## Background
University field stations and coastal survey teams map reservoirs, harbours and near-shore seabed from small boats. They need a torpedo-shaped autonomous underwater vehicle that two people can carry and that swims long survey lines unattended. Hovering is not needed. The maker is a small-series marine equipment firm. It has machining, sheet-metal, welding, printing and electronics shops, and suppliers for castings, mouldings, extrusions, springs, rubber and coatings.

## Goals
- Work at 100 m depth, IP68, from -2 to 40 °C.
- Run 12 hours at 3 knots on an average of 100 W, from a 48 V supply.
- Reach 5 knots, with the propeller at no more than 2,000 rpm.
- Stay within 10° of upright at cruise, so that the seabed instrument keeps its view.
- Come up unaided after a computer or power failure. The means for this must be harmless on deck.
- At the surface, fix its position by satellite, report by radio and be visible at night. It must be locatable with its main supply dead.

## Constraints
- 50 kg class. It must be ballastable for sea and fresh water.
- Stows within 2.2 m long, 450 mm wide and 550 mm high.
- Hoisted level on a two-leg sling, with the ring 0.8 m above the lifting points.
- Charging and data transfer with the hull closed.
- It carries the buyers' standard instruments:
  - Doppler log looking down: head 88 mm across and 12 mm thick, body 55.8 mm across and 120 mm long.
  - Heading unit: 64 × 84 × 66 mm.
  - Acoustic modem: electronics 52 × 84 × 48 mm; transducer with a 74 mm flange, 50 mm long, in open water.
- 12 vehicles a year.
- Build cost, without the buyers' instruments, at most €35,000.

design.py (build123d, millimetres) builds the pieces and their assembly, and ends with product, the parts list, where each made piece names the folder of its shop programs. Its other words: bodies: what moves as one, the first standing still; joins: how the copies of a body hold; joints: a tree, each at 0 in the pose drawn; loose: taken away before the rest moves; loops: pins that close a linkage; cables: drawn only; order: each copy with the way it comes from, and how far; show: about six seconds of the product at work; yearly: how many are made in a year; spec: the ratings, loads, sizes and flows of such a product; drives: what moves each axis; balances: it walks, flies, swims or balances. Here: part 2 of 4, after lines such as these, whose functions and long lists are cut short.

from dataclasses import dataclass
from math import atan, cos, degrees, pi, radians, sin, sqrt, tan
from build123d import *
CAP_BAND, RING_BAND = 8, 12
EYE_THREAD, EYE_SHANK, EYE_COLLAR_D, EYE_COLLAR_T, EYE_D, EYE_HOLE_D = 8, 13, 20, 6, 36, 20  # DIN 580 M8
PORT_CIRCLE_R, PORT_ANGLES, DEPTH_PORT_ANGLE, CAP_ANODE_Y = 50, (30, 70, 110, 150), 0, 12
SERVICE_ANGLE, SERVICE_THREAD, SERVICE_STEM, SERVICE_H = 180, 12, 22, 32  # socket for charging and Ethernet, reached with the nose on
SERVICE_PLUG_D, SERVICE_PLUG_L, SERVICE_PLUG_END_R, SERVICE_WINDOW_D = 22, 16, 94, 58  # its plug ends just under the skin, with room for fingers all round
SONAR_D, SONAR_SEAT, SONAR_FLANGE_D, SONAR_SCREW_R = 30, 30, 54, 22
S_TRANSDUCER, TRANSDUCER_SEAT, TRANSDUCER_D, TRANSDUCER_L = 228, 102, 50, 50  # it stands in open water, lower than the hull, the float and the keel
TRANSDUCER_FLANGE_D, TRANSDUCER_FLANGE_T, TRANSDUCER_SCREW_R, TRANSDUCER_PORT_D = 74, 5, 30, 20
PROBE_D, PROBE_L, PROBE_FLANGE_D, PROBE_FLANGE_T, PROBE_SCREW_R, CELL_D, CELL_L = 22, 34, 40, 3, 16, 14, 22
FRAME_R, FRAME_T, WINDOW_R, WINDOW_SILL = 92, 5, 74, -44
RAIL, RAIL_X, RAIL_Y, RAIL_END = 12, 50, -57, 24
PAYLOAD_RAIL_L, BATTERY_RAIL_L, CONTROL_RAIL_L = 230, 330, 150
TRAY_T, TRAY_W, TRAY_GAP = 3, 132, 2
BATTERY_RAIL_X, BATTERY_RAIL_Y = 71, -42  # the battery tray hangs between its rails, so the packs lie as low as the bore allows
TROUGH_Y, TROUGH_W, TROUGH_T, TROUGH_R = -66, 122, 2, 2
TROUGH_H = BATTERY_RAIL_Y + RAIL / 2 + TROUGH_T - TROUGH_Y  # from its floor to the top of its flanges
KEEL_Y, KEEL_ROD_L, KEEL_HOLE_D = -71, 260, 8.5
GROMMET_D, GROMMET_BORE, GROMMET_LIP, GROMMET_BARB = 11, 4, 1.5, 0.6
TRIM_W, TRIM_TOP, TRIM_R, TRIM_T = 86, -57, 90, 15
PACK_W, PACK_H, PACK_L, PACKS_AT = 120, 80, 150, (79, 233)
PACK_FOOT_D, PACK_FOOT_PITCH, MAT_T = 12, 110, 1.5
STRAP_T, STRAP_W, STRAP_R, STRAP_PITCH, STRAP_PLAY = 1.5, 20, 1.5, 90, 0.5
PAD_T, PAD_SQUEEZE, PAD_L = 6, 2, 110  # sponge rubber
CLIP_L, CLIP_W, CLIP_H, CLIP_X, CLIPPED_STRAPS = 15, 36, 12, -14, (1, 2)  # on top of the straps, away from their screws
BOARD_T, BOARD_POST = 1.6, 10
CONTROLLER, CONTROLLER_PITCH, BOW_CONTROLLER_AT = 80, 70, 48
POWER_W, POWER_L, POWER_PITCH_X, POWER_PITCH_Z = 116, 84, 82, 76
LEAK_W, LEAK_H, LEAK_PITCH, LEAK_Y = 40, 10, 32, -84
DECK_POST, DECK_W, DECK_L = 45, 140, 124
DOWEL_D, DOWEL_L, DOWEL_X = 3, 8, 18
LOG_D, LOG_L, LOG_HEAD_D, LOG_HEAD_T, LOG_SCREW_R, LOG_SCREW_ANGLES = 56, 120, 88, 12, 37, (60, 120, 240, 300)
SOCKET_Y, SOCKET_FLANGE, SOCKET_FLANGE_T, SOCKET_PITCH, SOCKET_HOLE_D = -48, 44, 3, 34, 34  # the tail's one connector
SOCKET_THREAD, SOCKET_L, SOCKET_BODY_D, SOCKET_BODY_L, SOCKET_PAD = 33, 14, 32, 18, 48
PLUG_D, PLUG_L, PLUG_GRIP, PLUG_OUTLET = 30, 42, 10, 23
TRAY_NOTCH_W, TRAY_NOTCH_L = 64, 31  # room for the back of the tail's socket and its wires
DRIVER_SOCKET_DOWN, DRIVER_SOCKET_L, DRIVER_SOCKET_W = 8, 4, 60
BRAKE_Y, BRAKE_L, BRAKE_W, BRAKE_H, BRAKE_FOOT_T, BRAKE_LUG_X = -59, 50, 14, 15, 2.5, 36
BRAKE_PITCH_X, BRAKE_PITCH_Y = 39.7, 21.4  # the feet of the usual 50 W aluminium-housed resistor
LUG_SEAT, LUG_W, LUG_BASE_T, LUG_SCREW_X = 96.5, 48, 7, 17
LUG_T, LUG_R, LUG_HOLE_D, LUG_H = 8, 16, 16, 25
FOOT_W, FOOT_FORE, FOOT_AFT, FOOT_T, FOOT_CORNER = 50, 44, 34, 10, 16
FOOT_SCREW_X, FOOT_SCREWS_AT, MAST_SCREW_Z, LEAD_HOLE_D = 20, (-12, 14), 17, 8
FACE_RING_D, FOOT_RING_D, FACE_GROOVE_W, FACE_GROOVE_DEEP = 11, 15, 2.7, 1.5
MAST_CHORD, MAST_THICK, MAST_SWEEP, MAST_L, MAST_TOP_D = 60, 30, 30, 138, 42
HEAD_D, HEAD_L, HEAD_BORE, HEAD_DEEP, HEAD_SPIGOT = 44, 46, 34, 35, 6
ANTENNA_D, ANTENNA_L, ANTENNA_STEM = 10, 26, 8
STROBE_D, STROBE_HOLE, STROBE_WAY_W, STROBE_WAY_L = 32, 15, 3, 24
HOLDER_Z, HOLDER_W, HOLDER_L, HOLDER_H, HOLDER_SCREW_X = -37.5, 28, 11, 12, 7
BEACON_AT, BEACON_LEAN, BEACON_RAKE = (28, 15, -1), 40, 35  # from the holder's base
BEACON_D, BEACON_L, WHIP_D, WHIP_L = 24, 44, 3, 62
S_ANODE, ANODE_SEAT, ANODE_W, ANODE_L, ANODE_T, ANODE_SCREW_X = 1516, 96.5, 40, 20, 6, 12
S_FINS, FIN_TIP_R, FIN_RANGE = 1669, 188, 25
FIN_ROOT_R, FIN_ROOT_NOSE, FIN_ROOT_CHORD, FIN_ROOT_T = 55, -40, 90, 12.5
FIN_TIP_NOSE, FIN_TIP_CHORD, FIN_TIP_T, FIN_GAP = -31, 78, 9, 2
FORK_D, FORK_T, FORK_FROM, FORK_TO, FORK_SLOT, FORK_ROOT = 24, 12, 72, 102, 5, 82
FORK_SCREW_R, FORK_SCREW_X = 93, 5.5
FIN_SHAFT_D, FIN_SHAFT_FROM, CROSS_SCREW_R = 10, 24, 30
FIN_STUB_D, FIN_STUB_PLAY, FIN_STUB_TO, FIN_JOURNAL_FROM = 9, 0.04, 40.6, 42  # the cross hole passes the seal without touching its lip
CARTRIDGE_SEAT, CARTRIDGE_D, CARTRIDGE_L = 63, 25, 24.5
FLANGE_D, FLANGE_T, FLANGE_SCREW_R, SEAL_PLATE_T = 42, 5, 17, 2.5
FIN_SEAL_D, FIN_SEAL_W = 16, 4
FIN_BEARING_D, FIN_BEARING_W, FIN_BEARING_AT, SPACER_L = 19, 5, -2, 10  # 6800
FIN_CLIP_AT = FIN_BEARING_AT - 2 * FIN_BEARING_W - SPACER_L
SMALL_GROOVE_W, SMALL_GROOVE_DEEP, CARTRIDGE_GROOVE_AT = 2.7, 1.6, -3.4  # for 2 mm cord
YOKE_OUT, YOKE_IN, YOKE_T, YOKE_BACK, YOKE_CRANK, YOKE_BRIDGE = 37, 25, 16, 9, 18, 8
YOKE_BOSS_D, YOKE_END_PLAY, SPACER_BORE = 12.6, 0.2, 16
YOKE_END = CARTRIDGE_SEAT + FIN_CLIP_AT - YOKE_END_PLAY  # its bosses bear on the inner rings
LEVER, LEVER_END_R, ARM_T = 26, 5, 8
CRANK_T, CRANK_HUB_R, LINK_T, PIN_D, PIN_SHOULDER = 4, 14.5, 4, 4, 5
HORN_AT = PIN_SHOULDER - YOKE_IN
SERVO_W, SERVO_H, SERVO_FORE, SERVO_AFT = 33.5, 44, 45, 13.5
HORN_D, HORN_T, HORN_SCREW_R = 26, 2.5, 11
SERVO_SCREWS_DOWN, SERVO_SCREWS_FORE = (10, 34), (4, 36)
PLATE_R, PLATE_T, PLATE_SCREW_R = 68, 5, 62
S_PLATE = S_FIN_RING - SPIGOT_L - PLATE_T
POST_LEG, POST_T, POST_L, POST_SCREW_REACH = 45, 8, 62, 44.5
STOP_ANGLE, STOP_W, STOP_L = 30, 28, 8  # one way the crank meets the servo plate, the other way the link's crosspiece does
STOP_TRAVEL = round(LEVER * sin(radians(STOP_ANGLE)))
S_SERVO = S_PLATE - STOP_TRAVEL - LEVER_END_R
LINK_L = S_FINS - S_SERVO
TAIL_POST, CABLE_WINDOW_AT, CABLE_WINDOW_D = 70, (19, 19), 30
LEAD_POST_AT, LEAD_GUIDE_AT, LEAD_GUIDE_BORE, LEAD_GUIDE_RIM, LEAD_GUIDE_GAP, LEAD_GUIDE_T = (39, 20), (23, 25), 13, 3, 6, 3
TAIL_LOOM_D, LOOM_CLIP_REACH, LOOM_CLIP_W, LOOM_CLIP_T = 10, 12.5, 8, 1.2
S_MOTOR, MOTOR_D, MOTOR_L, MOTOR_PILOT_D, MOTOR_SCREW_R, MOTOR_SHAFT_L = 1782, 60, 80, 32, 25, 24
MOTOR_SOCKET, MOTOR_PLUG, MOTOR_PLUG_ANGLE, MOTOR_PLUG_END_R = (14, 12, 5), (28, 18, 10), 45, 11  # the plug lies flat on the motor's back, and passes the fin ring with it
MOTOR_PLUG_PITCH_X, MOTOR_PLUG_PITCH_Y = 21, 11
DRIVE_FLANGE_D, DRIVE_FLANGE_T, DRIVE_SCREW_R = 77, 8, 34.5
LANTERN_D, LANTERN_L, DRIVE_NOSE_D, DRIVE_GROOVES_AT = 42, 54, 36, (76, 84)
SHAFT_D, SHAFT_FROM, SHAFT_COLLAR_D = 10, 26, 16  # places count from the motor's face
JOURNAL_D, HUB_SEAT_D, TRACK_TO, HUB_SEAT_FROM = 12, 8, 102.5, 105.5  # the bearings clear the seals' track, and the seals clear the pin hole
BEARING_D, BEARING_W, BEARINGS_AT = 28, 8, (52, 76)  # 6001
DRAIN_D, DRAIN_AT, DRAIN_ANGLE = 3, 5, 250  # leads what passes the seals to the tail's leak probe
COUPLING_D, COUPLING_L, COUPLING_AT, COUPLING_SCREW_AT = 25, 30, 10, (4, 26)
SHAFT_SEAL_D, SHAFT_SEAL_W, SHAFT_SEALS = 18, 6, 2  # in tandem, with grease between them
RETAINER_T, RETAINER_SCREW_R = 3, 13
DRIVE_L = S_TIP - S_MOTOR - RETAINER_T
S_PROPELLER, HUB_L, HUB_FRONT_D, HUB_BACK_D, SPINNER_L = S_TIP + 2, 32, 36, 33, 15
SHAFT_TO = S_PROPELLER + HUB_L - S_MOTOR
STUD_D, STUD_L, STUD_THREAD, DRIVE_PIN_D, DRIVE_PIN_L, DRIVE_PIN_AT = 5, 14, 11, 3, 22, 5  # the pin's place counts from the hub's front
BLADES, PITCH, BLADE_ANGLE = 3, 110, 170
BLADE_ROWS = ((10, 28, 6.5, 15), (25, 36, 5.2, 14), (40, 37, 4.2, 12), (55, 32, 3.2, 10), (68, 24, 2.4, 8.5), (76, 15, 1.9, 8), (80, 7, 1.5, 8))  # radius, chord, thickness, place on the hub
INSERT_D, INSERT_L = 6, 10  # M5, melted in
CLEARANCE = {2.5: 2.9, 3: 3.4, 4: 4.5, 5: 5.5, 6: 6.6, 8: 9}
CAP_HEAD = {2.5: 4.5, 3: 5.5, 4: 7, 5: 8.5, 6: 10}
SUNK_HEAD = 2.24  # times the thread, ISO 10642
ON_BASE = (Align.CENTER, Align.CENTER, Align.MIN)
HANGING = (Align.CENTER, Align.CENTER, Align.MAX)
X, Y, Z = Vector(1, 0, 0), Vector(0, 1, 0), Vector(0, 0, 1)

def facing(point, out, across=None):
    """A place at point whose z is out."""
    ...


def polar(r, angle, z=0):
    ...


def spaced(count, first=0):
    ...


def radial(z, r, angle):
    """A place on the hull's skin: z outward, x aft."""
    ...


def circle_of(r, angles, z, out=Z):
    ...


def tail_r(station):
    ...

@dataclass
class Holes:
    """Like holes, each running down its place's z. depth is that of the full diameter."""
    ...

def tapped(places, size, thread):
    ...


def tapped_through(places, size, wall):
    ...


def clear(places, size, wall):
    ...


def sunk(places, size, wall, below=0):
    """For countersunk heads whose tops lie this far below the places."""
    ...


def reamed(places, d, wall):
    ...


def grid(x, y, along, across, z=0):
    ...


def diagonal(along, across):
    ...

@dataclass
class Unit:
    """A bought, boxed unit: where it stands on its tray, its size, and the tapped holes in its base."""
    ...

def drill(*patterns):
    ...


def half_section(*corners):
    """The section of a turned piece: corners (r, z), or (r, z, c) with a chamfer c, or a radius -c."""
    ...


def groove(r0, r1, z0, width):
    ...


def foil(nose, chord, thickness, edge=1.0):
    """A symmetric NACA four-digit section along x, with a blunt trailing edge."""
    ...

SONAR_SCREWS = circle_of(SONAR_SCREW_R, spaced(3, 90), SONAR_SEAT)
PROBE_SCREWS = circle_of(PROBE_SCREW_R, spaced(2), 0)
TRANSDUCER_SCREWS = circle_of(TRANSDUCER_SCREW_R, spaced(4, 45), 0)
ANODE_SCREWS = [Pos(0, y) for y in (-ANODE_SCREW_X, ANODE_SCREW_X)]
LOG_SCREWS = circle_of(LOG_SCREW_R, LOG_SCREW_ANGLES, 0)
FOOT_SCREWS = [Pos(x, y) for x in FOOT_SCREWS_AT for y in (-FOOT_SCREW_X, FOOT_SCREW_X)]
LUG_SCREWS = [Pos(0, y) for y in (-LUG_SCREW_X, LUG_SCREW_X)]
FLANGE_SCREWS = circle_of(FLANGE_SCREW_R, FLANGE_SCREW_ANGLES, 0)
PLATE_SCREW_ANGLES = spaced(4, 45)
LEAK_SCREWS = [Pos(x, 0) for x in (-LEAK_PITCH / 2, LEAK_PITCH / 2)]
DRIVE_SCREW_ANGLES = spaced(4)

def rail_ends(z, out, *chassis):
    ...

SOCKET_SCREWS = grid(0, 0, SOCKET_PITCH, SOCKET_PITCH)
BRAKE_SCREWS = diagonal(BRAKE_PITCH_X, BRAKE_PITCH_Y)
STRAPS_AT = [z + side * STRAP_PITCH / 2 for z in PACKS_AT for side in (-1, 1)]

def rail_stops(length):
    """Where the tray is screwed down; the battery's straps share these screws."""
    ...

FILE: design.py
def rail_holes(length):
    return [tapped([facing((0, 0, 0), -Z), facing((0, 0, length), Z)], 5, 12.4), tapped_through([facing((0, RAIL / 2, z), Y) for z in rail_stops(length)], 4, RAIL)]


def rail(length):
    with BuildPart() as part:
        Box(RAIL, RAIL, length, align=ON_BASE)
        drill(*rail_holes(length))
    return part.part


def make_payload_rail():
    return rail(PAYLOAD_RAIL_L)


def make_battery_rail():
    return rail(BATTERY_RAIL_L)


def make_control_rail():
    return rail(CONTROL_RAIL_L)


# A tray lies with its top face at z = 0, x aft from the rails' front end and y to starboard.
def tray_screws(length):
    return [Pos(x, y) for x in rail_stops(length) for y in (-RAIL_X, RAIL_X)]


ATTITUDE = Unit((132, 0), (64, 84, 66), (50, 64), 4)
MODEM = Unit((198, 0), (52, 84, 48), (38, 64), 4)
DRIVER = Unit((50, 0), (86, 76, 24), (72, 50), 4)
COMPUTER = Unit((CONTROL_RAIL_L / 2, -26), (84, 72, 28), (74, 62), 3)
COMPUTER_SOCKETS = 8
RADIO = Unit((54, 34), (40, 36, 16), (28, 0), 3)
RECEIVER = Unit((97, 34), (38, 36, 14), (26, 0), 3)
SWITCH = Unit((CONTROL_RAIL_L / 2, 63), (32, 10, 10), (22, 0), 3)
BOW_POSTS = grid(BOW_CONTROLLER_AT, 0, CONTROLLER_PITCH, CONTROLLER_PITCH)
POWER_POSTS = grid(CONTROL_RAIL_L / 2, 0, POWER_PITCH_Z, POWER_PITCH_X)
DOWELS = grid(*ATTITUDE.at, 0, 2 * DOWEL_X)
STRAP_SCREWS = [p for x in STRAPS_AT for p in grid(x, 0, 0, 2 * BATTERY_RAIL_X, TROUGH_H)]
PAYLOAD_TRAY_HOLES = [clear(ATTITUDE.screws + MODEM.screws, 4, TRAY_T), sunk(tray_screws(PAYLOAD_RAIL_L), 4, TRAY_T, 0.05),
                      tapped_through(BOW_POSTS, 3, TRAY_T), reamed(DOWELS, DOWEL_D - 0.02, TRAY_T)]
PACK_FEET = grid(0, 0, PACK_FOOT_PITCH, 0)
BATTERY_TRAY_HOLES = [Holes([Pos(x, 0) * p for x in PACKS_AT for p in PACK_FEET], PACK_FOOT_D + 1, TROUGH_T + 1), clear(STRAP_SCREWS, 4, TROUGH_T)]
CONTROL_TRAY_HOLES = [clear(DRIVER.screws + tray_screws(CONTROL_RAIL_L), 4, TRAY_T), tapped_through(POWER_POSTS, 3, TRAY_T)]
DECK_HOLES = [clear(tray_screws(CONTROL_RAIL_L), 4, TRAY_T), clear(COMPUTER.screws + RADIO.screws + RECEIVER.screws + SWITCH.screws, 3, TRAY_T)]


def tray(rail_length, length, width, holes):
    with BuildPart() as part:
        with BuildSketch():
            with Locations((rail_length / 2, 0)):
                RectangleRounded(length, width, 8)
        extrude(amount=-TRAY_T)
        drill(*holes)
    return part.part


def make_payload_tray():
    return tray(PAYLOAD_RAIL_L, PAYLOAD_RAIL_L - 2 * TRAY_GAP, TRAY_W, PAYLOAD_TRAY_HOLES)


FLANGE_REACH = BATTERY_RAIL_X + RAIL / 2


def bent_section(*corners):
    """Half of a bent sheet's section: corners (y, z), or (y, z, r) with a radius."""
    with BuildSketch(Plane.YZ) as section:
        Polygon(*[c[:2] for c in corners], align=None)
        for y, z, radius in (c for c in corners if len(c) == 3):
            fillet(section.vertices().sort_by_distance((y, z, 0))[0], radius)
    return section.sketch


def make_battery_tray():
    a, b, t, r = TROUGH_W / 2, TROUGH_H, TROUGH_T, TROUGH_R
    section = bent_section((0, 0), (0, -t), (a + t, -t, r + t), (a + t, b - t, r), (FLANGE_REACH, b - t), (FLANGE_REACH, b), (a, b, r + t), (a, 0, r))
    with BuildPart() as part:
        extrude(Pos(TRAY_GAP, 0, 0) * section, BATTERY_RAIL_L - 2 * TRAY_GAP, dir=X)
        mirror(about=Plane.XZ)
        drill(*BATTERY_TRAY_HOLES)
    return part.part


def make_control_tray():
    blank = tray(CONTROL_RAIL_L, CONTROL_RAIL_L - 2 * TRAY_GAP, TRAY_W, CONTROL_TRAY_HOLES)
    with BuildPart() as part:
        add(blank)
        with BuildSketch():
            with Locations((CONTROL_RAIL_L, 0)):
                RectangleRounded(2 * TRAY_NOTCH_L, TRAY_NOTCH_W, 6)
        extrude(amount=-TRAY_T, mode=Mode.SUBTRACT)
    return part.part


def make_upper_deck():
    return tray(CONTROL_RAIL_L, DECK_L, DECK_W, DECK_HOLES)


SOCKET_PLACE = Pos(0, SOCKET_Y, TRAY_T)
SOCKET_PLATE_HOLES = [clear(rail_ends(TRAY_T, Z, 2), 5, TRAY_T), Holes([SOCKET_PLACE], SOCKET_HOLE_D, TRAY_T + 1), tapped_through([SOCKET_PLACE * p for p in SOCKET_SCREWS], 3, TRAY_T)]


def make_socket_plate():
    with BuildPart() as part:
        with BuildSketch() as outline:
            with Locations((0, RAIL_Y)):
                SlotCenterToCenter(2 * RAIL_X, RAIL + 4)
            with Locations((0, SOCKET_Y)):
                RectangleRounded(SOCKET_PAD, SOCKET_PAD, 3)
        extrude(amount=TRAY_T)
        drill(*SOCKET_PLATE_HOLES)
    return part.part


STRAP_INSIDE, STRAP_H = PACK_W / 2 + STRAP_PLAY, MAT_T + PACK_H + PAD_T - PAD_SQUEEZE - TROUGH_H


def make_battery_strap():
    a, b, t, r = STRAP_INSIDE, STRAP_H, STRAP_T, STRAP_R
    section = bent_section((0, b), (a, b, r), (a, 0, r + t), (FLANGE_REACH, 0), (FLANGE_REACH, t), (a + t, t, r), (a + t, b + t, r + t), (0, b + t))
    with BuildPart() as part:
        extrude(section, STRAP_W / 2, both=True)
        mirror(about=Plane.XZ)
        drill(clear(grid(0, 0, 0, 2 * BATTERY_RAIL_X, t), 4, t))
    return part.part


def make_strap_pad():
    with BuildPart() as part:
        with BuildSketch():
            RectangleRounded(STRAP_W, PAD_L, 3)
        extrude(amount=PAD_T)
    return part.part


def make_battery_mat():
    with BuildPart() as part:
        with BuildSketch():
            RectangleRounded(PACK_L, PACK_W - 4, 5)
            with Locations(*PACK_FEET):
                Circle(PACK_FOOT_D / 2 + 0.5, mode=Mode.SUBTRACT)
        extrude(amount=MAT_T)
    return part.part


TRIM_HOLE = clear([Pos(0, KEEL_Y, TRIM_T)], 8, TRIM_T)


def make_trim_weight():
    with BuildPart() as part:
        with BuildSketch() as outline:
            Circle(TRIM_R)
            with Locations((0, TRIM_TOP)):
                Rectangle(TRIM_W, TRIM_R, align=(Align.CENTER, Align.MAX), mode=Mode.INTERSECT)
            fillet(outline.vertices().filter_by(lambda v: abs(v.X) > 1), 4)
        extrude(amount=TRIM_T)
        drill(TRIM_HOLE)
    return part.part


# ================================================================ Circuit boards
CONTROLLER_SCREWS = grid(0, 0, CONTROLLER_PITCH, CONTROLLER_PITCH)
POWER_SCREWS = grid(0, 0, POWER_PITCH_Z, POWER_PITCH_X)
BOARD_HOLE_D = 3.2
CONTROLLER_SOCKETS = {"bus": (14, 31), "output": (-14, 31), "port 1": (14, -31), "port 2": (-14, -31), "leak": (-31, 12), "depth": (-31, -10), "motor": (31, 10)}
POWER_SOCKETS = {"pack 1": (-24, -49), "pack 2": (-4, -49), "motor": (22, -49), "charge": (-34, -14), "switch": (-34, 14), "bow": (-22, 49), "computer": (0, 49), "tail": (22, 49),
                 "heat 1": (-35, 1), "heat 2": (-35, 27), "monitor": (-24, 21), "brake": (36, 3.5)}
LEAK_PADS, STROBE_PADS = (0, 1.5), (0, -11.5)


def board(length, width, corner, screws):
    with BuildPart() as part:
        with BuildSketch():
            RectangleRounded(length, width, corner)
            with Locations(*screws):
                Circle(BOARD_HOLE_D / 2, mode=Mode.SUBTRACT)
        extrude(amount=BOARD_T)
    return part.part


def make_power_board():
    return board(POWER_L, POWER_W, 3, POWER_SCREWS)


def make_controller_board():
    return board(CONTROLLER, CONTROLLER, 5, CONTROLLER_SCREWS)


def make_leak_probe():
    return board(LEAK_W, LEAK_H, 2, LEAK_SCREWS)


def make_strobe_board():
    with BuildPart() as part:
        with BuildSketch():
            Circle(STROBE_D / 2)
            Circle(STROBE_HOLE / 2, mode=Mode.SUBTRACT)
        extrude(amount=BOARD_T)
    return part.part


# ================================================================ Fittings on the back: x aft, z up
LUG_BASE_L = RING_BAND - 0.6
LUG_BASE_HOLES = clear([Pos(0, 0, LUG_BASE_T) * p for p in LUG_SCREWS], 6, LUG_BASE_T)


def lug_side():
    with BuildSketch() as side:
        with Locations((0, LUG_H)):
            Circle(LUG_R)
        Rectangle(LUG_BASE_L, LUG_H, align=(Align.CENTER, Align.MIN))
        fillet(side.vertices().filter_by(lambda v: 1 < v.Y < LUG_H - 1), 4.5)
        with Locations((0, LUG_H)):
            Circle(LUG_HOLE_D / 2, mode=Mode.SUBTRACT)
    return side.sketch


def make_lifting_lug():
    with BuildPart() as part:
        extrude(Plane.XZ * lug_side(), LUG_W / 2, both=True)
        with Locations(*[(0, side * (LUG_T + LUG_W) / 2, LUG_BASE_T) for side in (-1, 1)]):
            Box(3 * LUG_R, LUG_W, 3 * LUG_R, align=ON_BASE, mode=Mode.SUBTRACT)
        drill(LUG_BASE_HOLES)
    return part.part


MAST_SCREWS = [Pos(x, 0) for x in (-MAST_SCREW_Z, MAST_SCREW_Z)]
HOLDER_SCREWS = grid(0, 0, 0, 2 * HOLDER_SCREW_X)
FOOT_TOP = Pos(0, 0, FOOT_T)
FOOT_TOP_HOLES = [clear([FOOT_TOP * p for p in FOOT_SCREWS], 4, FOOT_T), Holes([FOOT_TOP], LEAD_HOLE_D, FOOT_T + 1),
                  tapped_through([FOOT_TOP * Pos(HOLDER_Z, 0) * p for p in HOLDER_SCREWS], 3, FOOT_T)]
FOOT_UNDER_HOLES = sunk([p * Rot(180, 0, 0) for p in MAST_SCREWS], 5, FOOT_T, 0.5)
FACE_GROOVE_R, FOOT_GROOVE_R = FACE_RING_D / 2 - 0.3, FOOT_RING_D / 2 - 0.3


def foot_outline():
    with BuildSketch() as outline:
        with Locations(((FOOT_AFT - FOOT_FORE) / 2, 0)):
            RectangleRounded(FOOT_FORE + FOOT_AFT, FOOT_W, FOOT_CORNER)
    return outline.sketch


def make_mast_foot():
    with BuildPart() as part:
        extrude(foot_outline(), FOOT_T)
        for r, z in ((FOOT_GROOVE_R, 0), (FACE_GROOVE_R, FOOT_T - FACE_GROOVE_DEEP)):  # one ring seals the hull, the other keeps the potting in as it cures
            groove(r, r + FACE_GROOVE_W, z, FACE_GROOVE_DEEP)
        drill(*FOOT_TOP_HOLES, FOOT_UNDER_HOLES)
    return part.part


MAST_TOP = Rot(0, MAST_SWEEP, 0) * Pos(0, 0, MAST_L)


def strobe_way():
    with BuildSketch(Plane(MAST_TOP).offset(HEAD_SPIGOT)) as way:
        SlotCenterPoint((-LEAD_HOLE_D / 2, 0), (-LEAD_HOLE_D / 4 + 0.5, 0), STROBE_WAY_W)
    return way.sketch


def make_mast():
    with BuildPart() as part:
        with BuildSketch():
            Ellipse(MAST_CHORD / 2, MAST_THICK / 2)
        with BuildSketch(Plane(MAST_TOP)):
            Circle(MAST_TOP_D / 2)
        loft()
        with Locations(MAST_TOP):  # spigot for the head, and the way for the leads
            Cylinder(HEAD_BORE / 2 - 0.3, HEAD_SPIGOT, align=ON_BASE)
        extrude(strobe_way(), -STROBE_WAY_L, mode=Mode.SUBTRACT)  # the strobe's lead passes the antenna here
        drill(Holes([MAST_TOP * Pos(0, 0, HEAD_SPIGOT)], LEAD_HOLE_D, MAST_L + 2 * HEAD_SPIGOT),
              Holes([p * Rot(180, 0, 0) for p in MAST_SCREWS], INSERT_D, INSERT_L + 1))
    return part.part


def make_mast_head():
    with BuildPart() as part:
        revolve(half_section((0, HEAD_DEEP), (HEAD_BORE / 2, HEAD_DEEP, -8), (HEAD_BORE / 2, 0, 0.5), (HEAD_D / 2, 0, 1),
                             (HEAD_D / 2, HEAD_L, 1 - HEAD_D / 2), (0, HEAD_L)), Axis.Z)
    return part.part


BEACON_WAY = Vector(-sin(radians(BEACON_RAKE)), cos(radians(BEACON_RAKE)) * sin(radians(BEACON_LEAN)), cos(radians(BEACON_RAKE)) * cos(radians(BEACON_LEAN)))
BEACON_PLACE = Plane((BEACON_AT[2], BEACON_AT[0], BEACON_AT[1]), z_dir=BEACON_WAY).location
CUP_FLOOR, CUP_DEEP = 6, 7


def make_beacon_holder():
    with BuildPart() as part:
        with BuildSketch():
            with Locations((0, 5)):
                RectangleRounded(HOLDER_L, HOLDER_W + 10, 3)
        extrude(amount=HOLDER_H)
        with Locations(BEACON_PLACE * Pos(0, 0, -CUP_FLOOR)):
            Cylinder(BEACON_D / 2 + 2.5, CUP_FLOOR + CUP_DEEP, align=ON_BASE)
            Cylinder(5, 20, align=HANGING, mode=Mode.SUBTRACT)
        with Locations(BEACON_PLACE):
            Cylinder(BEACON_D / 2 + 0.3, 2 * CUP_DEEP, align=ON_BASE, mode=Mode.SUBTRACT)
        split(bisect_by=Plane.XY)
        drill(clear([Pos(0, 0, HOLDER_H) * p for p in HOLDER_SCREWS], 3, HOLDER_H), sunk([BEACON_PLACE * Pos(0, 0, -CUP_FLOOR) * Rot(180, 0, 0)], 4, CUP_FLOOR))
    return part.part


# ================================================================ Fins: x aft, z out from the hull's axis
FORK_SCREWS = [facing((x, FORK_T / 2, FORK_SCREW_R), Y) for x in (-FORK_SCREW_X, FORK_SCREW_X)]
CHEEK = (FORK_T - FORK_SLOT) / 2
FORK_HOLES = [sunk(FORK_SCREWS, 3, CHEEK), tapped_through([p * Pos(0, 0, CHEEK - FORK_T) for p in FORK_SCREWS], 3, CHEEK)]
CROSS_HOLE = tapped_through([facing((-FIN_STUB_D / 2, 0, CROSS_SCREW_R), -X)], 4, FIN_STUB_D)


def make_fin():
    def root(x):
        return x, tail_r(S_FINS + x) + FIN_GAP
    play, plate = 0.25, CARTRIDGE_SEAT + FLANGE_T + SEAL_PLATE_T
    with BuildPart() as part:
        loft([Pos(0, 0, FIN_ROOT_R) * foil(FIN_ROOT_NOSE, FIN_ROOT_CHORD, FIN_ROOT_T), Pos(0, 0, FIN_TIP_R) * foil(FIN_TIP_NOSE, FIN_TIP_CHORD, FIN_TIP_T)], ruled=True)
        with BuildSketch(Plane.XZ):  # the root follows the hull and steps over the cartridge
            Polygon((-60, 0), (60, 0), root(60), root(-60), align=None)
            Rectangle(FLANGE_D + 3, plate + FIN_GAP, align=(Align.CENTER, Align.MIN))
            Rectangle(FORK_D + 2 * play, FORK_ROOT + play, align=(Align.CENTER, Align.MIN))
        extrude(amount=FIN_ROOT_T, both=True, mode=Mode.SUBTRACT)
        with Locations(*[(0, side * (FORK_SLOT / 2 - 0.1 + FORK_T / 2), 0) for side in (-1, 1)]):  # leaves a tongue for the fork
            Box(FORK_D + 2 * play, FORK_T, FORK_TO + play, align=ON_BASE, mode=Mode.SUBTRACT)
        drill(Holes(FORK_SCREWS, 3.2, FORK_T))
    return part.part


def fin_shaft_blank(grinding_stock=0):
    r, stub = FIN_SHAFT_D / 2 + grinding_stock, (FIN_STUB_D - FIN_STUB_PLAY) / 2
    with BuildPart() as part:
        revolve(half_section((0, FIN_SHAFT_FROM), (stub - 1.2, FIN_SHAFT_FROM), (stub, FIN_SHAFT_FROM + 2), (stub, FIN_STUB_TO), (r, FIN_JOURNAL_FROM),
                             (r, FORK_FROM, -1), (FORK_D / 2, FORK_FROM, 1), (FORK_D / 2, FORK_TO, 0.5), (0, FORK_TO)), Axis.Z)
    return part.part


def make_fin_shaft():
    with BuildPart() as part:
        add(fin_shaft_blank())
        with Locations(*[(0, side * FORK_T, FORK_FROM) for side in (-1, 1)]):
            Box(2 * FORK_D, FORK_T, FORK_TO, align=ON_BASE, mode=Mode.SUBTRACT)
        with Locations((0, 0, FORK_ROOT)):
            Box(2 * FORK_D, FORK_SLOT, FORK_TO, align=ON_BASE, mode=Mode.SUBTRACT)
        drill(*FORK_HOLES, CROSS_HOLE)
    return part.part


# Cartridge and linkage
CARTRIDGE_HOLES = clear([Pos(0, 0, FLANGE_T) * p for p in FLANGE_SCREWS], 3, FLANGE_T)
SEAL_PLATE_HOLES = sunk([Pos(0, 0, SEAL_PLATE_T) * p for p in FLANGE_SCREWS], 3, SEAL_PLATE_T)
FIN_CLIP_D, FIN_CLIP_T = 20, 1  # DIN 472 groove; the ring is of the spiral kind, with no lugs in the yoke's way


def make_fin_cartridge():
    body, way, relief = CARTRIDGE_D / 2 - 0.02, FIN_SHAFT_D / 2 + 0.25, FIN_BEARING_D / 2 - 1.2
    with BuildPart() as part:
        revolve(half_section((FIN_SEAL_D / 2, FLANGE_T, 0.4), (FLANGE_D / 2, FLANGE_T, 0.4), (FLANGE_D / 2, 0, 0.4), (body, 0), (body, -CARTRIDGE_L, 0.8),
                             (FIN_BEARING_D / 2, -CARTRIDGE_L, 0.4), (FIN_BEARING_D / 2, FIN_BEARING_AT), (relief, FIN_BEARING_AT), (relief, FIN_BEARING_AT + 1),
                             (way, FIN_BEARING_AT + 1), (way, FLANGE_T - FIN_SEAL_W), (FIN_SEAL_D / 2, FLANGE_T - FIN_SEAL_W)), Axis.Z)
        groove(CARTRIDGE_D / 2 - SMALL_GROOVE_DEEP, CARTRIDGE_D, CARTRIDGE_GROOVE_AT - SMALL_GROOVE_W / 2, SMALL_GROOVE_W)
        groove(way, FIN_CLIP_D / 2, FIN_CLIP_AT - FIN_CLIP_T - 0.15, FIN_CLIP_T + 0.1)
        drill(CARTRIDGE_HOLES)
    return part.part


def washer(bore, outside, thickness, edge=0):
    with BuildPart() as part:
        with BuildSketch():
            Circle(outside / 2)
            Circle(bore / 2, mode=Mode.SUBTRACT)
        extrude(amount=thickness)
        if edge:
            chamfer(part.edges().filter_by(GeomType.CIRCLE).group_by(SortBy.RADIUS)[-1], edge)
    return part.part


def make_seal_plate():
    with BuildPart() as part:
        add(washer(FIN_SHAFT_D + 2, FLANGE_D, SEAL_PLATE_T))
        drill(SEAL_PLATE_HOLES)
    return part.part


def make_bearing_spacer():
    return washer(SPACER_BORE, FIN_BEARING_D - 0.1, SPACER_L, 0.3)

YOKE_BORE = reamed([facing((YOKE_END, 0, 0), X)], FIN_STUB_D, 2 * YOKE_END)
YOKE_LEAD_IN = 0.6
YOKE_SCREWS = [facing((x, 0, -YOKE_BACK), -Z) for x in (-CROSS_SCREW_R, CROSS_SCREW_R)]
YOKE_MOUTHS = Holes([facing(X * side * YOKE_END, X * side) for side in (-1, 1)], FIN_STUB_D - 0.2, 2, sink=FIN_STUB_D + 2 * YOKE_LEAD_IN)
YOKE_HOLES = [YOKE_MOUTHS, YOKE_BORE, Holes(YOKE_SCREWS, 4.2, YOKE_BACK - 1), tapped_through([facing((-YOKE_IN - ARM_T, LEVER, 0), -X)], 3, ARM_T)]


def yoke_plan():
    """The cranked bar, in x and z."""
    with BuildSketch() as plan:
        with Locations((0, -YOKE_BACK)):
            Rectangle(2 * YOKE_END, YOKE_BACK + YOKE_CRANK, align=(Align.CENTER, Align.MIN))
            Rectangle(2 * YOKE_IN, YOKE_BACK + YOKE_CRANK - YOKE_BRIDGE, align=(Align.CENTER, Align.MIN), mode=Mode.SUBTRACT)
        fillet(plan.vertices().group_by(Axis.Y)[-1], 8)
        fillet(plan.vertices().filter_by(lambda v: abs(v.X) < YOKE_IN + 1 and v.Y > 0), 6)
    return plan.sketch


def arm_plan():
    with BuildSketch() as plan:
        with Locations((-YOKE_IN - ARM_T / 2, 0)):
            RectangleRounded(ARM_T, 2 * LEVER_END_R, 1)
    return plan.sketch


def make_yoke():
    with BuildPart() as part:
        extrude(Plane.XZ * yoke_plan(), YOKE_T / 2, both=True)
        extrude(Plane.XZ * arm_plan(), LEVER + LEVER_END_R, dir=Y)
        with Locations(*[facing(X * side * YOKE_OUT, X * side) for side in (-1, 1)]):  # a boss at each end reaches into the cartridge
            Cylinder(2 * YOKE_CRANK, YOKE_T, align=ON_BASE, mode=Mode.SUBTRACT)
            Cylinder(YOKE_BOSS_D / 2, YOKE_END - YOKE_OUT, align=ON_BASE)
        drill(*YOKE_HOLES)
    return part.part


HORN_SCREWS = circle_of(HORN_SCREW_R, spaced(4, 45), 0)
CRANK_HOLES = [clear([Pos(0, 0, CRANK_T) * p for p in HORN_SCREWS], 2.5, CRANK_T), tapped_through([Pos(LEVER, 0, CRANK_T)], 3, CRANK_T)]
LINK_HOLES = reamed([Pos(x, 0, LINK_T) for x in (0, LINK_L)], PIN_D, LINK_T)


def make_crank():
    flank = 90 - degrees(atan((CRANK_HUB_R - LEVER_END_R) / sqrt(LEVER**2 - (CRANK_HUB_R - LEVER_END_R) ** 2)))
    with BuildPart() as part:
        with BuildSketch():
            Circle(CRANK_HUB_R)
            with Locations((LEVER, 0)):
                Circle(LEVER_END_R)
            Polygon(polar(CRANK_HUB_R, -flank), X * LEVER + polar(LEVER_END_R, -flank), X * LEVER + polar(LEVER_END_R, flank), polar(CRANK_HUB_R, flank), align=None)
            Circle(4, mode=Mode.SUBTRACT)  # way to the horn's own screw
        extrude(amount=CRANK_T)
        drill(*CRANK_HOLES)
    return part.part


def make_link():
    with BuildPart() as part:
        with BuildSketch() as outline:
            SlotCenterPoint((LINK_L / 2, 0), (0, 0), 2 * LEVER_END_R)
            stop = S_PLATE + PLATE_T + STOP_TRAVEL - S_SERVO
            with Locations((stop, 0)):
                Rectangle(STOP_L, STOP_W, align=(Align.MIN, Align.CENTER))
            fillet(outline.vertices().filter_by(lambda v: stop - 1 < v.X < stop + STOP_L + 1), 1)
        extrude(amount=LINK_T)
        drill(LINK_HOLES)
    return part.part


DRIVES = ((X, Y), (Y, X))  # elevator, rudder: the fin axis, and the way that its levers point
SERVO_FACE, POST_FACE = HORN_AT - HORN_T, -SERVO_W / 2
POST_MIDDLE = POST_FACE - POST_T / 2
POST_SCREWS_AT = [(POST_MIDDLE, POST_MIDDLE), (-POST_SCREW_REACH, POST_MIDDLE), (POST_MIDDLE, -POST_SCREW_REACH)]
SERVO_SCREWS = [[facing(u * (SERVO_FACE - down) + v * (POST_FACE - POST_T) + Z * (S_SERVO - S_PLATE - fore), -v)
                 for down in SERVO_SCREWS_DOWN for fore in SERVO_SCREWS_FORE] for u, v in DRIVES]
POST_HOLES = [tapped([Pos(*p) for p in POST_SCREWS_AT], 4, 9), *[clear(screws, 2.5, POST_T) for screws in SERVO_SCREWS]]
PLATE_HOLES = [clear(circle_of(PLATE_SCREW_R, PLATE_SCREW_ANGLES, PLATE_T) + [Pos(*p, PLATE_T) for p in POST_SCREWS_AT], 4, PLATE_T),
               tapped_through([p * Rot(180, 0, 0) for p in CONTROLLER_SCREWS] + [Pos(*LEAD_POST_AT, PLATE_T)], 3, PLATE_T)]
LEAD_GUIDE_HOLE = clear([Pos(*LEAD_POST_AT, LEAD_GUIDE_T)], 3, LEAD_GUIDE_T)


def make_lead_guide():
    """Holds the motor's leads clear of both yokes; they snap in through its gap."""
    eye, foot = Vector(LEAD_GUIDE_AT), Vector(LEAD_POST_AT)
    with BuildPart() as part:
        with BuildSketch():
            SlotCenterPoint((eye + foot) / 2, foot, 9)
            with Locations(eye):
                Circle(LEAD_GUIDE_BORE / 2 + LEAD_GUIDE_RIM)
                Circle(LEAD_GUIDE_BORE / 2, mode=Mode.SUBTRACT)
                Rectangle(LEAD_GUIDE_GAP, LEAD_GUIDE_BORE, align=(Align.CENTER, Align.MIN), mode=Mode.SUBTRACT)
        extrude(amount=LEAD_GUIDE_T)
        drill(LEAD_GUIDE_HOLE)
    return part.part


def make_servo_post():
    with BuildPart() as part:
        with BuildSketch():
            with Locations((POST_FACE, POST_FACE)):
                Rectangle(POST_LEG, POST_T, align=Align.MAX)
                Rectangle(POST_T, POST_LEG, align=Align.MAX)
        extrude(amount=-POST_L)
        drill(*POST_HOLES)
    return part.part


def make_servo_plate():
    with BuildPart() as part:
        with BuildSketch():
            Circle(PLATE_R)
            with Locations(CABLE_WINDOW_AT):
                Circle(CABLE_WINDOW_D / 2, mode=Mode.SUBTRACT)
            for u, v in DRIVES:  # ways for the links
                with Locations(Plane(u * (HORN_AT - PIN_SHOULDER / 2) + v * (LEVER - 1.5), x_dir=v, z_dir=Z).location):
                    RectangleRounded(17, LINK_T + 3, 2.5, mode=Mode.SUBTRACT)
        extrude(amount=PLATE_T)
        drill(*PLATE_HOLES)
    return part.part


# ================================================================ Propeller drive: z aft from the motor's face
MOTOR_SCREW_ANGLES = spaced(4, 45)
RETAINER_SCREWS = circle_of(RETAINER_SCREW_R, spaced(3, 90), 0)
HOUSING_HOLES = [clear(circle_of(DRIVE_SCREW_R, DRIVE_SCREW_ANGLES, 0, -Z), 3, DRIVE_FLANGE_T), clear(circle_of(MOTOR_SCREW_R, MOTOR_SCREW_ANGLES, 0, -Z), 4, DRIVE_FLANGE_T),
                 Holes([radial(COUPLING_AT + z, LANTERN_D / 2, 90) for z in COUPLING_SCREW_AT], 8, 8),  # for the coupling's key
                 Holes([radial(DRAIN_AT, DRIVE_FLANGE_D / 2, DRAIN_ANGLE)], DRAIN_D, (DRIVE_FLANGE_D - MOTOR_PILOT_D) / 2 + 1),
                 tapped([Pos(0, 0, DRIVE_L) * p for p in RETAINER_SCREWS], 3, 6)]
RETAINER_HOLES = sunk([Pos(0, 0, RETAINER_T) * p for p in RETAINER_SCREWS], 3, RETAINER_T)
SHAFT_CLIP_D, SHAFT_CLIP_T = 29.4, 1.2  # DIN 472
SHAFT_CLIP_AT = BEARINGS_AT[0] - SHAFT_CLIP_T - 0.15
SHAFT_HOLE = reamed([radial(S_PROPELLER + DRIVE_PIN_AT - S_MOTOR, HUB_SEAT_D / 2, 90)], DRIVE_PIN_D + 0.05, HUB_SEAT_D)
HUB_BORE = reamed([Pos(0, 0, HUB_L)], HUB_SEAT_D + 0.1, HUB_L)
SEAL_FLOOR = DRIVE_L - SHAFT_SEALS * SHAFT_SEAL_W


def make_drive_housing():
    nose, way, floor = DRIVE_NOSE_D / 2 - 0.03, SHAFT_D / 2 + 0.5, BEARINGS_AT[1] + BEARING_W
    with BuildPart() as part:
        revolve(half_section((MOTOR_PILOT_D / 2, 0, 0.5), (DRIVE_FLANGE_D / 2, 0, 0.5), (DRIVE_FLANGE_D / 2, DRIVE_FLANGE_T, 0.8), (LANTERN_D / 2, DRIVE_FLANGE_T),
                             (LANTERN_D / 2, LANTERN_L, 1), (nose, LANTERN_L), (nose, DRIVE_L, 0.8), (SHAFT_SEAL_D / 2, DRIVE_L, 0.4),
                             (SHAFT_SEAL_D / 2, SEAL_FLOOR), (way, SEAL_FLOOR), (way, floor + 1), (BEARING_D / 2 - 2, floor + 1),
                             (BEARING_D / 2 - 2, floor), (BEARING_D / 2, floor), (BEARING_D / 2, BEARINGS_AT[0] - 5, 0.8), (MOTOR_PILOT_D / 2, BEARINGS_AT[0] - 5)), Axis.Z)
        for z in DRIVE_GROOVES_AT:
            groove(DRIVE_NOSE_D / 2 - SMALL_GROOVE_DEEP, DRIVE_NOSE_D, z - SMALL_GROOVE_W / 2, SMALL_GROOVE_W)
        groove(way, SHAFT_CLIP_D / 2, SHAFT_CLIP_AT, SHAFT_CLIP_T + 0.1)
        drill(*HOUSING_HOLES)
    return part.part


def make_seal_retainer():
    with BuildPart() as part:
        add(washer(SHAFT_D + 1, DRIVE_NOSE_D - 0.6, RETAINER_T))
        drill(RETAINER_HOLES)
    return part.part


def propeller_shaft_blank(grinding_stock=0):
    r, journal, hub = (d / 2 + grinding_stock for d in (SHAFT_D, JOURNAL_D, HUB_SEAT_D))
    front, back = BEARINGS_AT[0] + BEARING_W, BEARINGS_AT[1]
    with BuildPart() as part:
        revolve(half_section((0, SHAFT_FROM), (r, SHAFT_FROM, 0.6), (r, BEARINGS_AT[0] - 1), (journal, BEARINGS_AT[0] - 1, 0.5), (journal, front),
                             (SHAFT_COLLAR_D / 2, front, 0.4), (SHAFT_COLLAR_D / 2, back, 0.4), (journal, back), (journal, back + BEARING_W, 0.5), (r, back + BEARING_W),
                             (r, TRACK_TO), (hub, HUB_SEAT_FROM), (hub, SHAFT_TO - 1), (hub - 0.4, SHAFT_TO),
                             (STUD_D / 2, SHAFT_TO), (STUD_D / 2, SHAFT_TO + STUD_L, 0.5), (0, SHAFT_TO + STUD_L)), Axis.Z)
    return part.part


def make_propeller_shaft():
    with BuildPart() as part:
        add(propeller_shaft_blank())
        drill(SHAFT_HOLE)
    return part.part


def make_propeller():
    """Right-handed, with a constant pitch."""
    def section(r, chord, thickness, z):
        angle = atan(PITCH / (2 * pi * r))
        return Plane((r, 0, z), x_dir=(0, cos(angle), sin(angle)), z_dir=X) * foil(-chord / 2, chord, thickness)
    with BuildPart() as blade:
        loft([section(*row) for row in BLADE_ROWS])
    with BuildPart() as part:
        revolve(half_section((0, 0), (HUB_FRONT_D / 2, 0, 0.6), (HUB_BACK_D / 2, HUB_L), (0, HUB_L)), Axis.Z)
        with PolarLocations(0, BLADES, BLADE_ANGLE):
            add(blade.part)
        drill(HUB_BORE)
        with BuildSketch():  # the drive pin lies captive in this slot, and takes both torque and thrust
            Rectangle(DRIVE_PIN_D + 0.3, DRIVE_PIN_L + 1)
        extrude(amount=DRIVE_PIN_AT + DRIVE_PIN_D / 2, mode=Mode.SUBTRACT)
    return part.part


SPINNER_FLOOR, SPINNER_BORE, SPINNER_WELL = 6, CLEARANCE[STUD_D], 13


def make_spinner():
    with BuildPart() as part:
        revolve(half_section((SPINNER_BORE / 2, 0), (HUB_BACK_D / 2, 0, 0.3), (HUB_BACK_D / 2 - 1, SPINNER_L, -8), (SPINNER_WELL / 2, SPINNER_L, 0.4),
                             (SPINNER_WELL / 2, SPINNER_FLOOR), (SPINNER_BORE / 2, SPINNER_FLOOR)), Axis.Z)
    return part.part


# ================================================================ Bought parts
def turned(*corners):
    with BuildPart() as part:
        revolve(half_section(*corners), Axis.Z)
    return part.part


def stepped(*steps, holes=()):
    """Cylinders (diameter, from, to) on one axis."""
    with BuildPart() as part:
        for d, start, end in steps:
            with Locations((0, 0, start)):
                Cylinder(d / 2, end - start, align=ON_BASE)
        drill(*holes)
    return part.part


def with_socket(screw, top, key):
    with BuildPart() as part:
        add(screw)
        with BuildSketch(Plane.XY.offset(top)):
            RegularPolygon(key / 2, 6, major_radius=False)
        extrude(amount=-0.55 * key, mode=Mode.SUBTRACT)
    return part.part


def cap_screw(d, length):
    return with_socket(turned((0, -length), (d / 2, -length, 0.12 * d), (d / 2, 0), (CAP_HEAD[d] / 2, 0), (CAP_HEAD[d] / 2, d, 0.1 * d), (0, d)), d, 0.8 * d)


def sunk_screw(d, length):
    head = SUNK_HEAD * d / 2
    return with_socket(turned((0, -length), (d / 2, -length, 0.1 * d), (d / 2, d / 2 - head), (head, 0), (0, 0)), 0, 0.6 * d)


def hexagon(across, height, *more, bore=0, holes=()):
    with BuildPart() as part:
        with BuildSketch():
            RegularPolygon(across / 2, 6, major_radius=False)
            if bore:
                Circle(bore / 2, mode=Mode.SUBTRACT)
        extrude(amount=height)
        if more:
            add(stepped(*more))
        drill(*holes)
    return part.part


def lock_nut(d, across, steel, height):
    with BuildPart() as part:
        add(hexagon(across, steel, (0.92 * across, steel, height)))
        Cylinder(d / 2, height, align=ON_BASE, mode=Mode.SUBTRACT)
    return part.part


def stand_off_hole(d, height):
    return tapped([Pos(0, 0, height)], d, 2 * d)


def stand_off(d, height, stud):
    return hexagon(CAP_HEAD[d], height, (d, -stud, 0), holes=[stand_off_hole(d, height)])


def o_ring(bore, cord):
    with BuildPart() as part:
        Torus((bore + cord) / 2, cord / 2)
    return part.part


def circlip(outside, width, thickness):
    with BuildPart() as part:
        add(washer(outside - 2 * width, outside, thickness))
        Box(outside, outside / 4, 2 * thickness, align=(Align.MIN, Align.CENTER, Align.CENTER), mode=Mode.SUBTRACT)
    return part.part


def inner_ring(bore, outside, width):
    return turned((bore / 2, 0, 0.3), (outside / 2, 0), (outside / 2, width), (bore / 2, width, 0.3))


def lip_seal(shaft, outside, width):
    r = shaft / 2
    return turned((r + 0.3, 0), (outside / 2, 0, 0.3), (outside / 2, width), (outside / 2 - 0.9, width), (outside / 2 - 0.9, width - 1.5),
                  (r + 1.3, width - 1.5), (r + 1.3, width - 0.3), (r + 0.3, width - 0.3), (r - 0.15, width - 1))


def make_sonar():
    return stepped((SONAR_D, 0, SONAR_SEAT), (SONAR_FLANGE_D, SONAR_SEAT, SONAR_SEAT + 4), (34, SONAR_SEAT, 90), (12, 90, 100), holes=[clear([Pos(0, 0, 4) * p for p in SONAR_SCREWS], 3, 4)])


MAGNET_HOLE = tapped([Pos(0, 0)], 5, 10)
LOG_RING_D, LOG_COUNTERBORE = 60, 4


def make_modem_transducer():
    with BuildPart() as part:
        add(turned((0, 0), (TRANSDUCER_FLANGE_D / 2, 0), (TRANSDUCER_FLANGE_D / 2, TRANSDUCER_FLANGE_T, 1), (TRANSDUCER_D / 2, TRANSDUCER_FLANGE_T),
                   (TRANSDUCER_D / 2, TRANSDUCER_L, -14), (0, TRANSDUCER_L)))
        drill(clear([Pos(0, 0, TRANSDUCER_FLANGE_T) * p for p in TRANSDUCER_SCREWS], 5, TRANSDUCER_FLANGE_T))
    return part.part


def make_water_probe():
    return stepped((PROBE_D, -PROBE_L, 0), (PROBE_FLANGE_D, 0, PROBE_FLANGE_T), (CELL_D, 0, PROBE_FLANGE_T + CELL_L),
                   holes=[clear([Pos(0, 0, PROBE_FLANGE_T) * p for p in PROBE_SCREWS], 3, PROBE_FLANGE_T), Holes([facing((-CELL_D, 0, CELL_L - 4), -X)], 6, 2 * CELL_D)])


def make_service_connector():
    end = SERVICE_PLUG_END_R - PORT_CIRCLE_R
    with BuildPart() as part:
        Box(22, 22, SERVICE_H + 11, align=ON_BASE)
        add(stepped((SERVICE_THREAD, -SERVICE_STEM, 0)))
        with Locations(facing((0, 0, SERVICE_H), polar(1, SERVICE_ANGLE))):  # the socket and its blanking plug
            add(stepped((18, 0, end), (SERVICE_PLUG_D, end - SERVICE_PLUG_L, end)))
    return part.part


def make_panel_socket():
    with BuildPart() as part:
        with BuildSketch():
            RectangleRounded(SOCKET_FLANGE, SOCKET_FLANGE, 3)
        extrude(amount=SOCKET_FLANGE_T)
        Cylinder(SOCKET_THREAD / 2, SOCKET_FLANGE_T + SOCKET_L, align=ON_BASE)
        Cylinder(SOCKET_BODY_D / 2, SOCKET_BODY_L, align=HANGING)
        drill(clear([Pos(0, 0, SOCKET_FLANGE_T) * p for p in SOCKET_SCREWS], 3, SOCKET_FLANGE_T))
    return part.part


def make_cable_plug():
    nut = PLUG_D / 2 + 5
    return turned((0, 0), (SOCKET_THREAD / 2, 0), (SOCKET_THREAD / 2, -PLUG_GRIP), (nut, -PLUG_GRIP, 1), (nut, PLUG_GRIP, 1), (PLUG_D / 2, PLUG_GRIP),
                  (PLUG_D / 2, PLUG_L - PLUG_GRIP, -3), (0, PLUG_L - PLUG_GRIP))


def make_brake_resistor():
    with BuildPart() as part:
        Box(BRAKE_L, BRAKE_W, BRAKE_H, align=ON_BASE)
        with Locations(*[Pos(0, -p.position.Y / 4) * p for p in BRAKE_SCREWS]):  # its feet
            Box(BRAKE_L - BRAKE_PITCH_X, 12, BRAKE_FOOT_T, align=ON_BASE)
        with Locations(facing((0, 0, BRAKE_H / 2), X)):  # its lugs
            Cylinder(1.5, 2 * BRAKE_LUG_X)
        drill(Holes([Pos(0, 0, BRAKE_FOOT_T) * p for p in BRAKE_SCREWS], 3.2, BRAKE_FOOT_T + 1))
    return part.part


def make_grommet():
    bore, neck, lip, top = GROMMET_BORE / 2, KEEL_HOLE_D / 2, GROMMET_D / 2, FRAME_T + GROMMET_LIP
    return turned((bore, -GROMMET_LIP), (neck - GROMMET_BARB, -GROMMET_LIP), (neck + GROMMET_BARB, 0), (neck, 0), (neck, FRAME_T), (lip, FRAME_T), (lip, top, -1), (bore, top))


def make_loom_clip():
    r = TAIL_LOOM_D / 2 + LOOM_CLIP_T
    with BuildPart() as part:
        with BuildSketch(Plane.XZ):
            with Locations((-LOOM_CLIP_W / 2, 0)):
                Rectangle(LOOM_CLIP_REACH + LOOM_CLIP_W / 2, LOOM_CLIP_T, align=Align.MIN)
            with Locations((LOOM_CLIP_REACH, r)):
                Circle(r)
                Circle(TAIL_LOOM_D / 2, mode=Mode.SUBTRACT)
        extrude(amount=LOOM_CLIP_W / 2, both=True)
        drill(clear([Pos(0, 0, LOOM_CLIP_T)], 3, LOOM_CLIP_T))
    return part.part


def make_doppler_log():
    with BuildPart() as part:
        add(turned((0, -LOG_L), (LOG_D / 2 - 0.1, -LOG_L, 2), (LOG_D / 2 - 0.1, 0), (LOG_HEAD_D / 2, 0), (LOG_HEAD_D / 2, LOG_HEAD_T, 2), (0, LOG_HEAD_T)))
        groove(LOG_RING_D / 2 - 0.3, LOG_RING_D / 2 - 0.3 + FACE_GROOVE_W, 0, FACE_GROOVE_DEEP)
        with Locations(*circle_of(22, spaced(4), LOG_HEAD_T)):  # the four beams
            Cone(12, 14, 2, mode=Mode.SUBTRACT)
        with Locations(*[Pos(0, 0, LOG_HEAD_T) * p for p in LOG_SCREWS]):
            CounterBoreHole(CLEARANCE[4] / 2, 4, LOG_COUNTERBORE, LOG_HEAD_T + 1)
    return part.part


def make_eye_bolt():
    with BuildPart() as part:
        add(stepped((EYE_THREAD, -EYE_SHANK, 0), (EYE_COLLAR_D, 0, EYE_COLLAR_T)))
        with Locations(facing((0, 0, EYE_D / 2 + 0.3), Y)):
            Torus((EYE_D + EYE_HOLE_D) / 4, (EYE_D - EYE_HOLE_D) / 4)
    return part.part


def make_anode():
    with BuildPart() as part:
        with BuildSketch():
            RectangleRounded(ANODE_L, ANODE_W, 4)
        extrude(amount=ANODE_T)
        fillet(part.edges().group_by(Axis.Z)[-1], 1.5)
        drill(sunk([Pos(0, 0, ANODE_T) * p for p in ANODE_SCREWS], 4, ANODE_T))
    return part.part


BEACON_HOLES = tapped([Rot(180, 0, 0), Pos(0, 0, BEACON_L)], 4, 8)


def make_beacon():
    with BuildPart() as part:
        add(turned((0, 0), (BEACON_D / 2, 0, 0.5), (BEACON_D / 2, BEACON_L, -7), (0, BEACON_L)))
        drill(BEACON_HOLES)
    return part.part


def sockets(unit, count):
    """Places of a unit's sockets, in a row on its lid."""
    length, width, height = unit.size
    return [Vector(length / 2 - 7, (k - (count - 1) / 2) * min(12, (width - 2) / count), height) for k in range(count)]


def boxed(unit, count, ribs=0, dowels=()):
    length, width, height = unit.size
    with BuildPart() as part:
        with BuildSketch():
            RectangleRounded(length, width, min(4, width / 4))
        extrude(amount=height)
        if ribs:
            with Locations((-8, 0, height)), GridLocations(0, width / (ribs + 1), 1, ribs):
                Box(length - 22, 3.5, 5, align=HANGING, mode=Mode.SUBTRACT)
        if count:
            with Locations(*sockets(unit, count)):
                Box(8, 7.5, 4, align=ON_BASE)
        drill(unit.holes, *dowels)
    return part.part


def make_motor_driver():
    with BuildPart() as part:
        add(boxed(DRIVER, 0, 7))
        with Locations((DRIVER.size[0] / 2, 0, DRIVER_SOCKET_DOWN)):  # sockets for the supply, the phases, the Hall sensors and the command
            Box(DRIVER_SOCKET_L, DRIVER_SOCKET_W, 10, align=(Align.MIN, Align.CENTER, Align.CENTER))
    return part.part


def make_battery_pack():
    with BuildPart() as part:
        Box(PACK_L, PACK_W, PACK_H, align=ON_BASE)
        fillet(part.edges(), 4)
        with Locations(*PACK_FEET):  # feet that locate it in the tray
            Cylinder(PACK_FOOT_D / 2, MAT_T + TROUGH_T + 1, align=HANGING)
        with Locations((PACK_L / 2 - 12, -36, PACK_H)):
            Box(10, 16, 5, align=ON_BASE)
    return part.part


SERVO_SIDE_HOLES = tapped([facing((-fore, side * SERVO_W / 2, -down), Y * side) for fore in SERVO_SCREWS_FORE for down in SERVO_SCREWS_DOWN for side in (-1, 1)], 2.5, 5)
HORN_HOLES = tapped([Pos(0, 0, HORN_T) * p for p in HORN_SCREWS], 2.5, 5)


def make_antenna():
    return stepped((LEAD_HOLE_D - 0.6, -ANTENNA_STEM, 0), (ANTENNA_D, 0, ANTENNA_L))


def make_mast_potting():
    """Cast under vacuum through the foot. It fills the mast and its head round the leads, the strobe and the antenna, and leaves no air for the sea to press in on."""
    r, head, top = LEAD_HOLE_D / 2 - 0.02, HEAD_BORE / 2 - 0.02, MAST_TOP * Pos(0, 0, HEAD_SPIGOT)
    core = turned((0, -MAST_L - LEAD_HOLE_D), (r, -MAST_L - LEAD_HOLE_D), (r, HEAD_SPIGOT), (head, HEAD_SPIGOT), (head, HEAD_DEEP - 0.02, -8), (0, HEAD_DEEP - 0.02))
    inserts = [make_antenna(), make_strobe_board()]
    with BuildPart() as part:
        add(MAST_TOP * core)
        extrude(strobe_way(), -STROBE_WAY_L)
        split(bisect_by=Plane.XY)
        Cylinder(r, FOOT_T, align=HANGING)
        add([top * piece for piece in inserts], mode=Mode.SUBTRACT)
    return part.part


def make_cable_clip():
    with BuildPart() as part:
        Box(CLIP_L, CLIP_W, CLIP_H, align=ON_BASE)
        fillet(part.edges().filter_by(Axis.X).group_by(Axis.Z)[-1], 2)
        with Locations((0, 0, CLIP_H / 2)):
            Box(CLIP_L, CLIP_W - 3, CLIP_H - 3, mode=Mode.SUBTRACT)
    return part.part


def make_servo_case():
    with BuildPart() as part:
        with BuildSketch():
            with Locations(((SERVO_AFT - SERVO_FORE) / 2, 0)):
                RectangleRounded(SERVO_FORE + SERVO_AFT, SERVO_W, 3)
        extrude(amount=-SERVO_H)
        Cylinder(HORN_D / 2 + 0.1, 4.1, align=HANGING, mode=Mode.SUBTRACT)
        drill(SERVO_SIDE_HOLES)
    return part.part


def make_servo_horn():
    return stepped((HORN_D, -4, HORN_T), holes=[HORN_HOLES])


MOTOR_HOLES = tapped(circle_of(MOTOR_SCREW_R, MOTOR_SCREW_ANGLES, 0), 4, 9)
ROTOR_D, ROTOR_FROM, ROTOR_TO = 34, -70, -12
MOTOR_PLUG_PLACE = facing(polar(MOTOR_PLUG_END_R - MOTOR_PLUG[0] / 2, MOTOR_PLUG_ANGLE, -MOTOR_L), -Z, polar(1, MOTOR_PLUG_ANGLE))
MOTOR_PLUG_SCREWS, MOTOR_PLUG_COUNTERBORE = diagonal(MOTOR_PLUG_PITCH_X, MOTOR_PLUG_PITCH_Y), 2.5
MOTOR_PLUG_HOLES = tapped([MOTOR_PLUG_PLACE * p for p in MOTOR_PLUG_SCREWS], 2.5, 6)


def make_motor_stator():
    r = SHAFT_D / 2 + 0.05
    with BuildPart() as part:
        add(turned((0, -MOTOR_L), (MOTOR_D / 2, -MOTOR_L, 1.5), (MOTOR_D / 2, 0, 0.5), (MOTOR_PILOT_D / 2 - 0.02, 0), (MOTOR_PILOT_D / 2 - 0.02, 2.5, 0.4), (r, 2.5),
                   (r, ROTOR_TO + 0.1), (ROTOR_D / 2 + 0.5, ROTOR_TO + 0.1), (ROTOR_D / 2 + 0.5, ROTOR_FROM - 0.1), (r, ROTOR_FROM - 0.1), (r, 3 - MOTOR_L), (0, 3 - MOTOR_L)))
        with Locations(MOTOR_PLUG_PLACE):
            Box(*MOTOR_SOCKET, align=ON_BASE)
        drill(MOTOR_HOLES, MOTOR_PLUG_HOLES)
    return part.part


def make_motor_plug():
    length, width, height = MOTOR_PLUG
    with BuildPart() as part:
        with BuildSketch():
            RectangleRounded(length, width, 2)
        extrude(amount=height)
        Box(*[size + 0.2 for size in MOTOR_SOCKET], align=ON_BASE, mode=Mode.SUBTRACT)
        with Locations(*[Pos(0, 0, height) * p for p in MOTOR_PLUG_SCREWS]):
            CounterBoreHole(CLEARANCE[2.5] / 2, 2.5, MOTOR_PLUG_COUNTERBORE, height + 1)
    return part.part


def make_coupling():
    with BuildPart() as part:
        add(washer(SHAFT_D, COUPLING_D, COUPLING_L, 0.5))
        for z in (11, 14.5, 18):  # the flexing middle
            groove(COUPLING_D / 2 - 3, COUPLING_D, z, 1)
        with Locations(*[facing((8.5, COUPLING_D / 2, z), Y) for z in COUPLING_SCREW_AT]):  # heads of its clamp screws
            Cylinder(2.9, 8, align=HANGING, mode=Mode.SUBTRACT)
    return part.part


# ================================================================ Places of all copies, in the hull frame
HULL = Pos(0, 0, FIN_TIP_R) * Rot(90, 0, 0)


def at(station):
    return Pos(0, 0, station)


def up(h):
    return Pos(0, 0, h)


def on(base, places, lift=0):
    return [base * p * up(lift) for p in places]
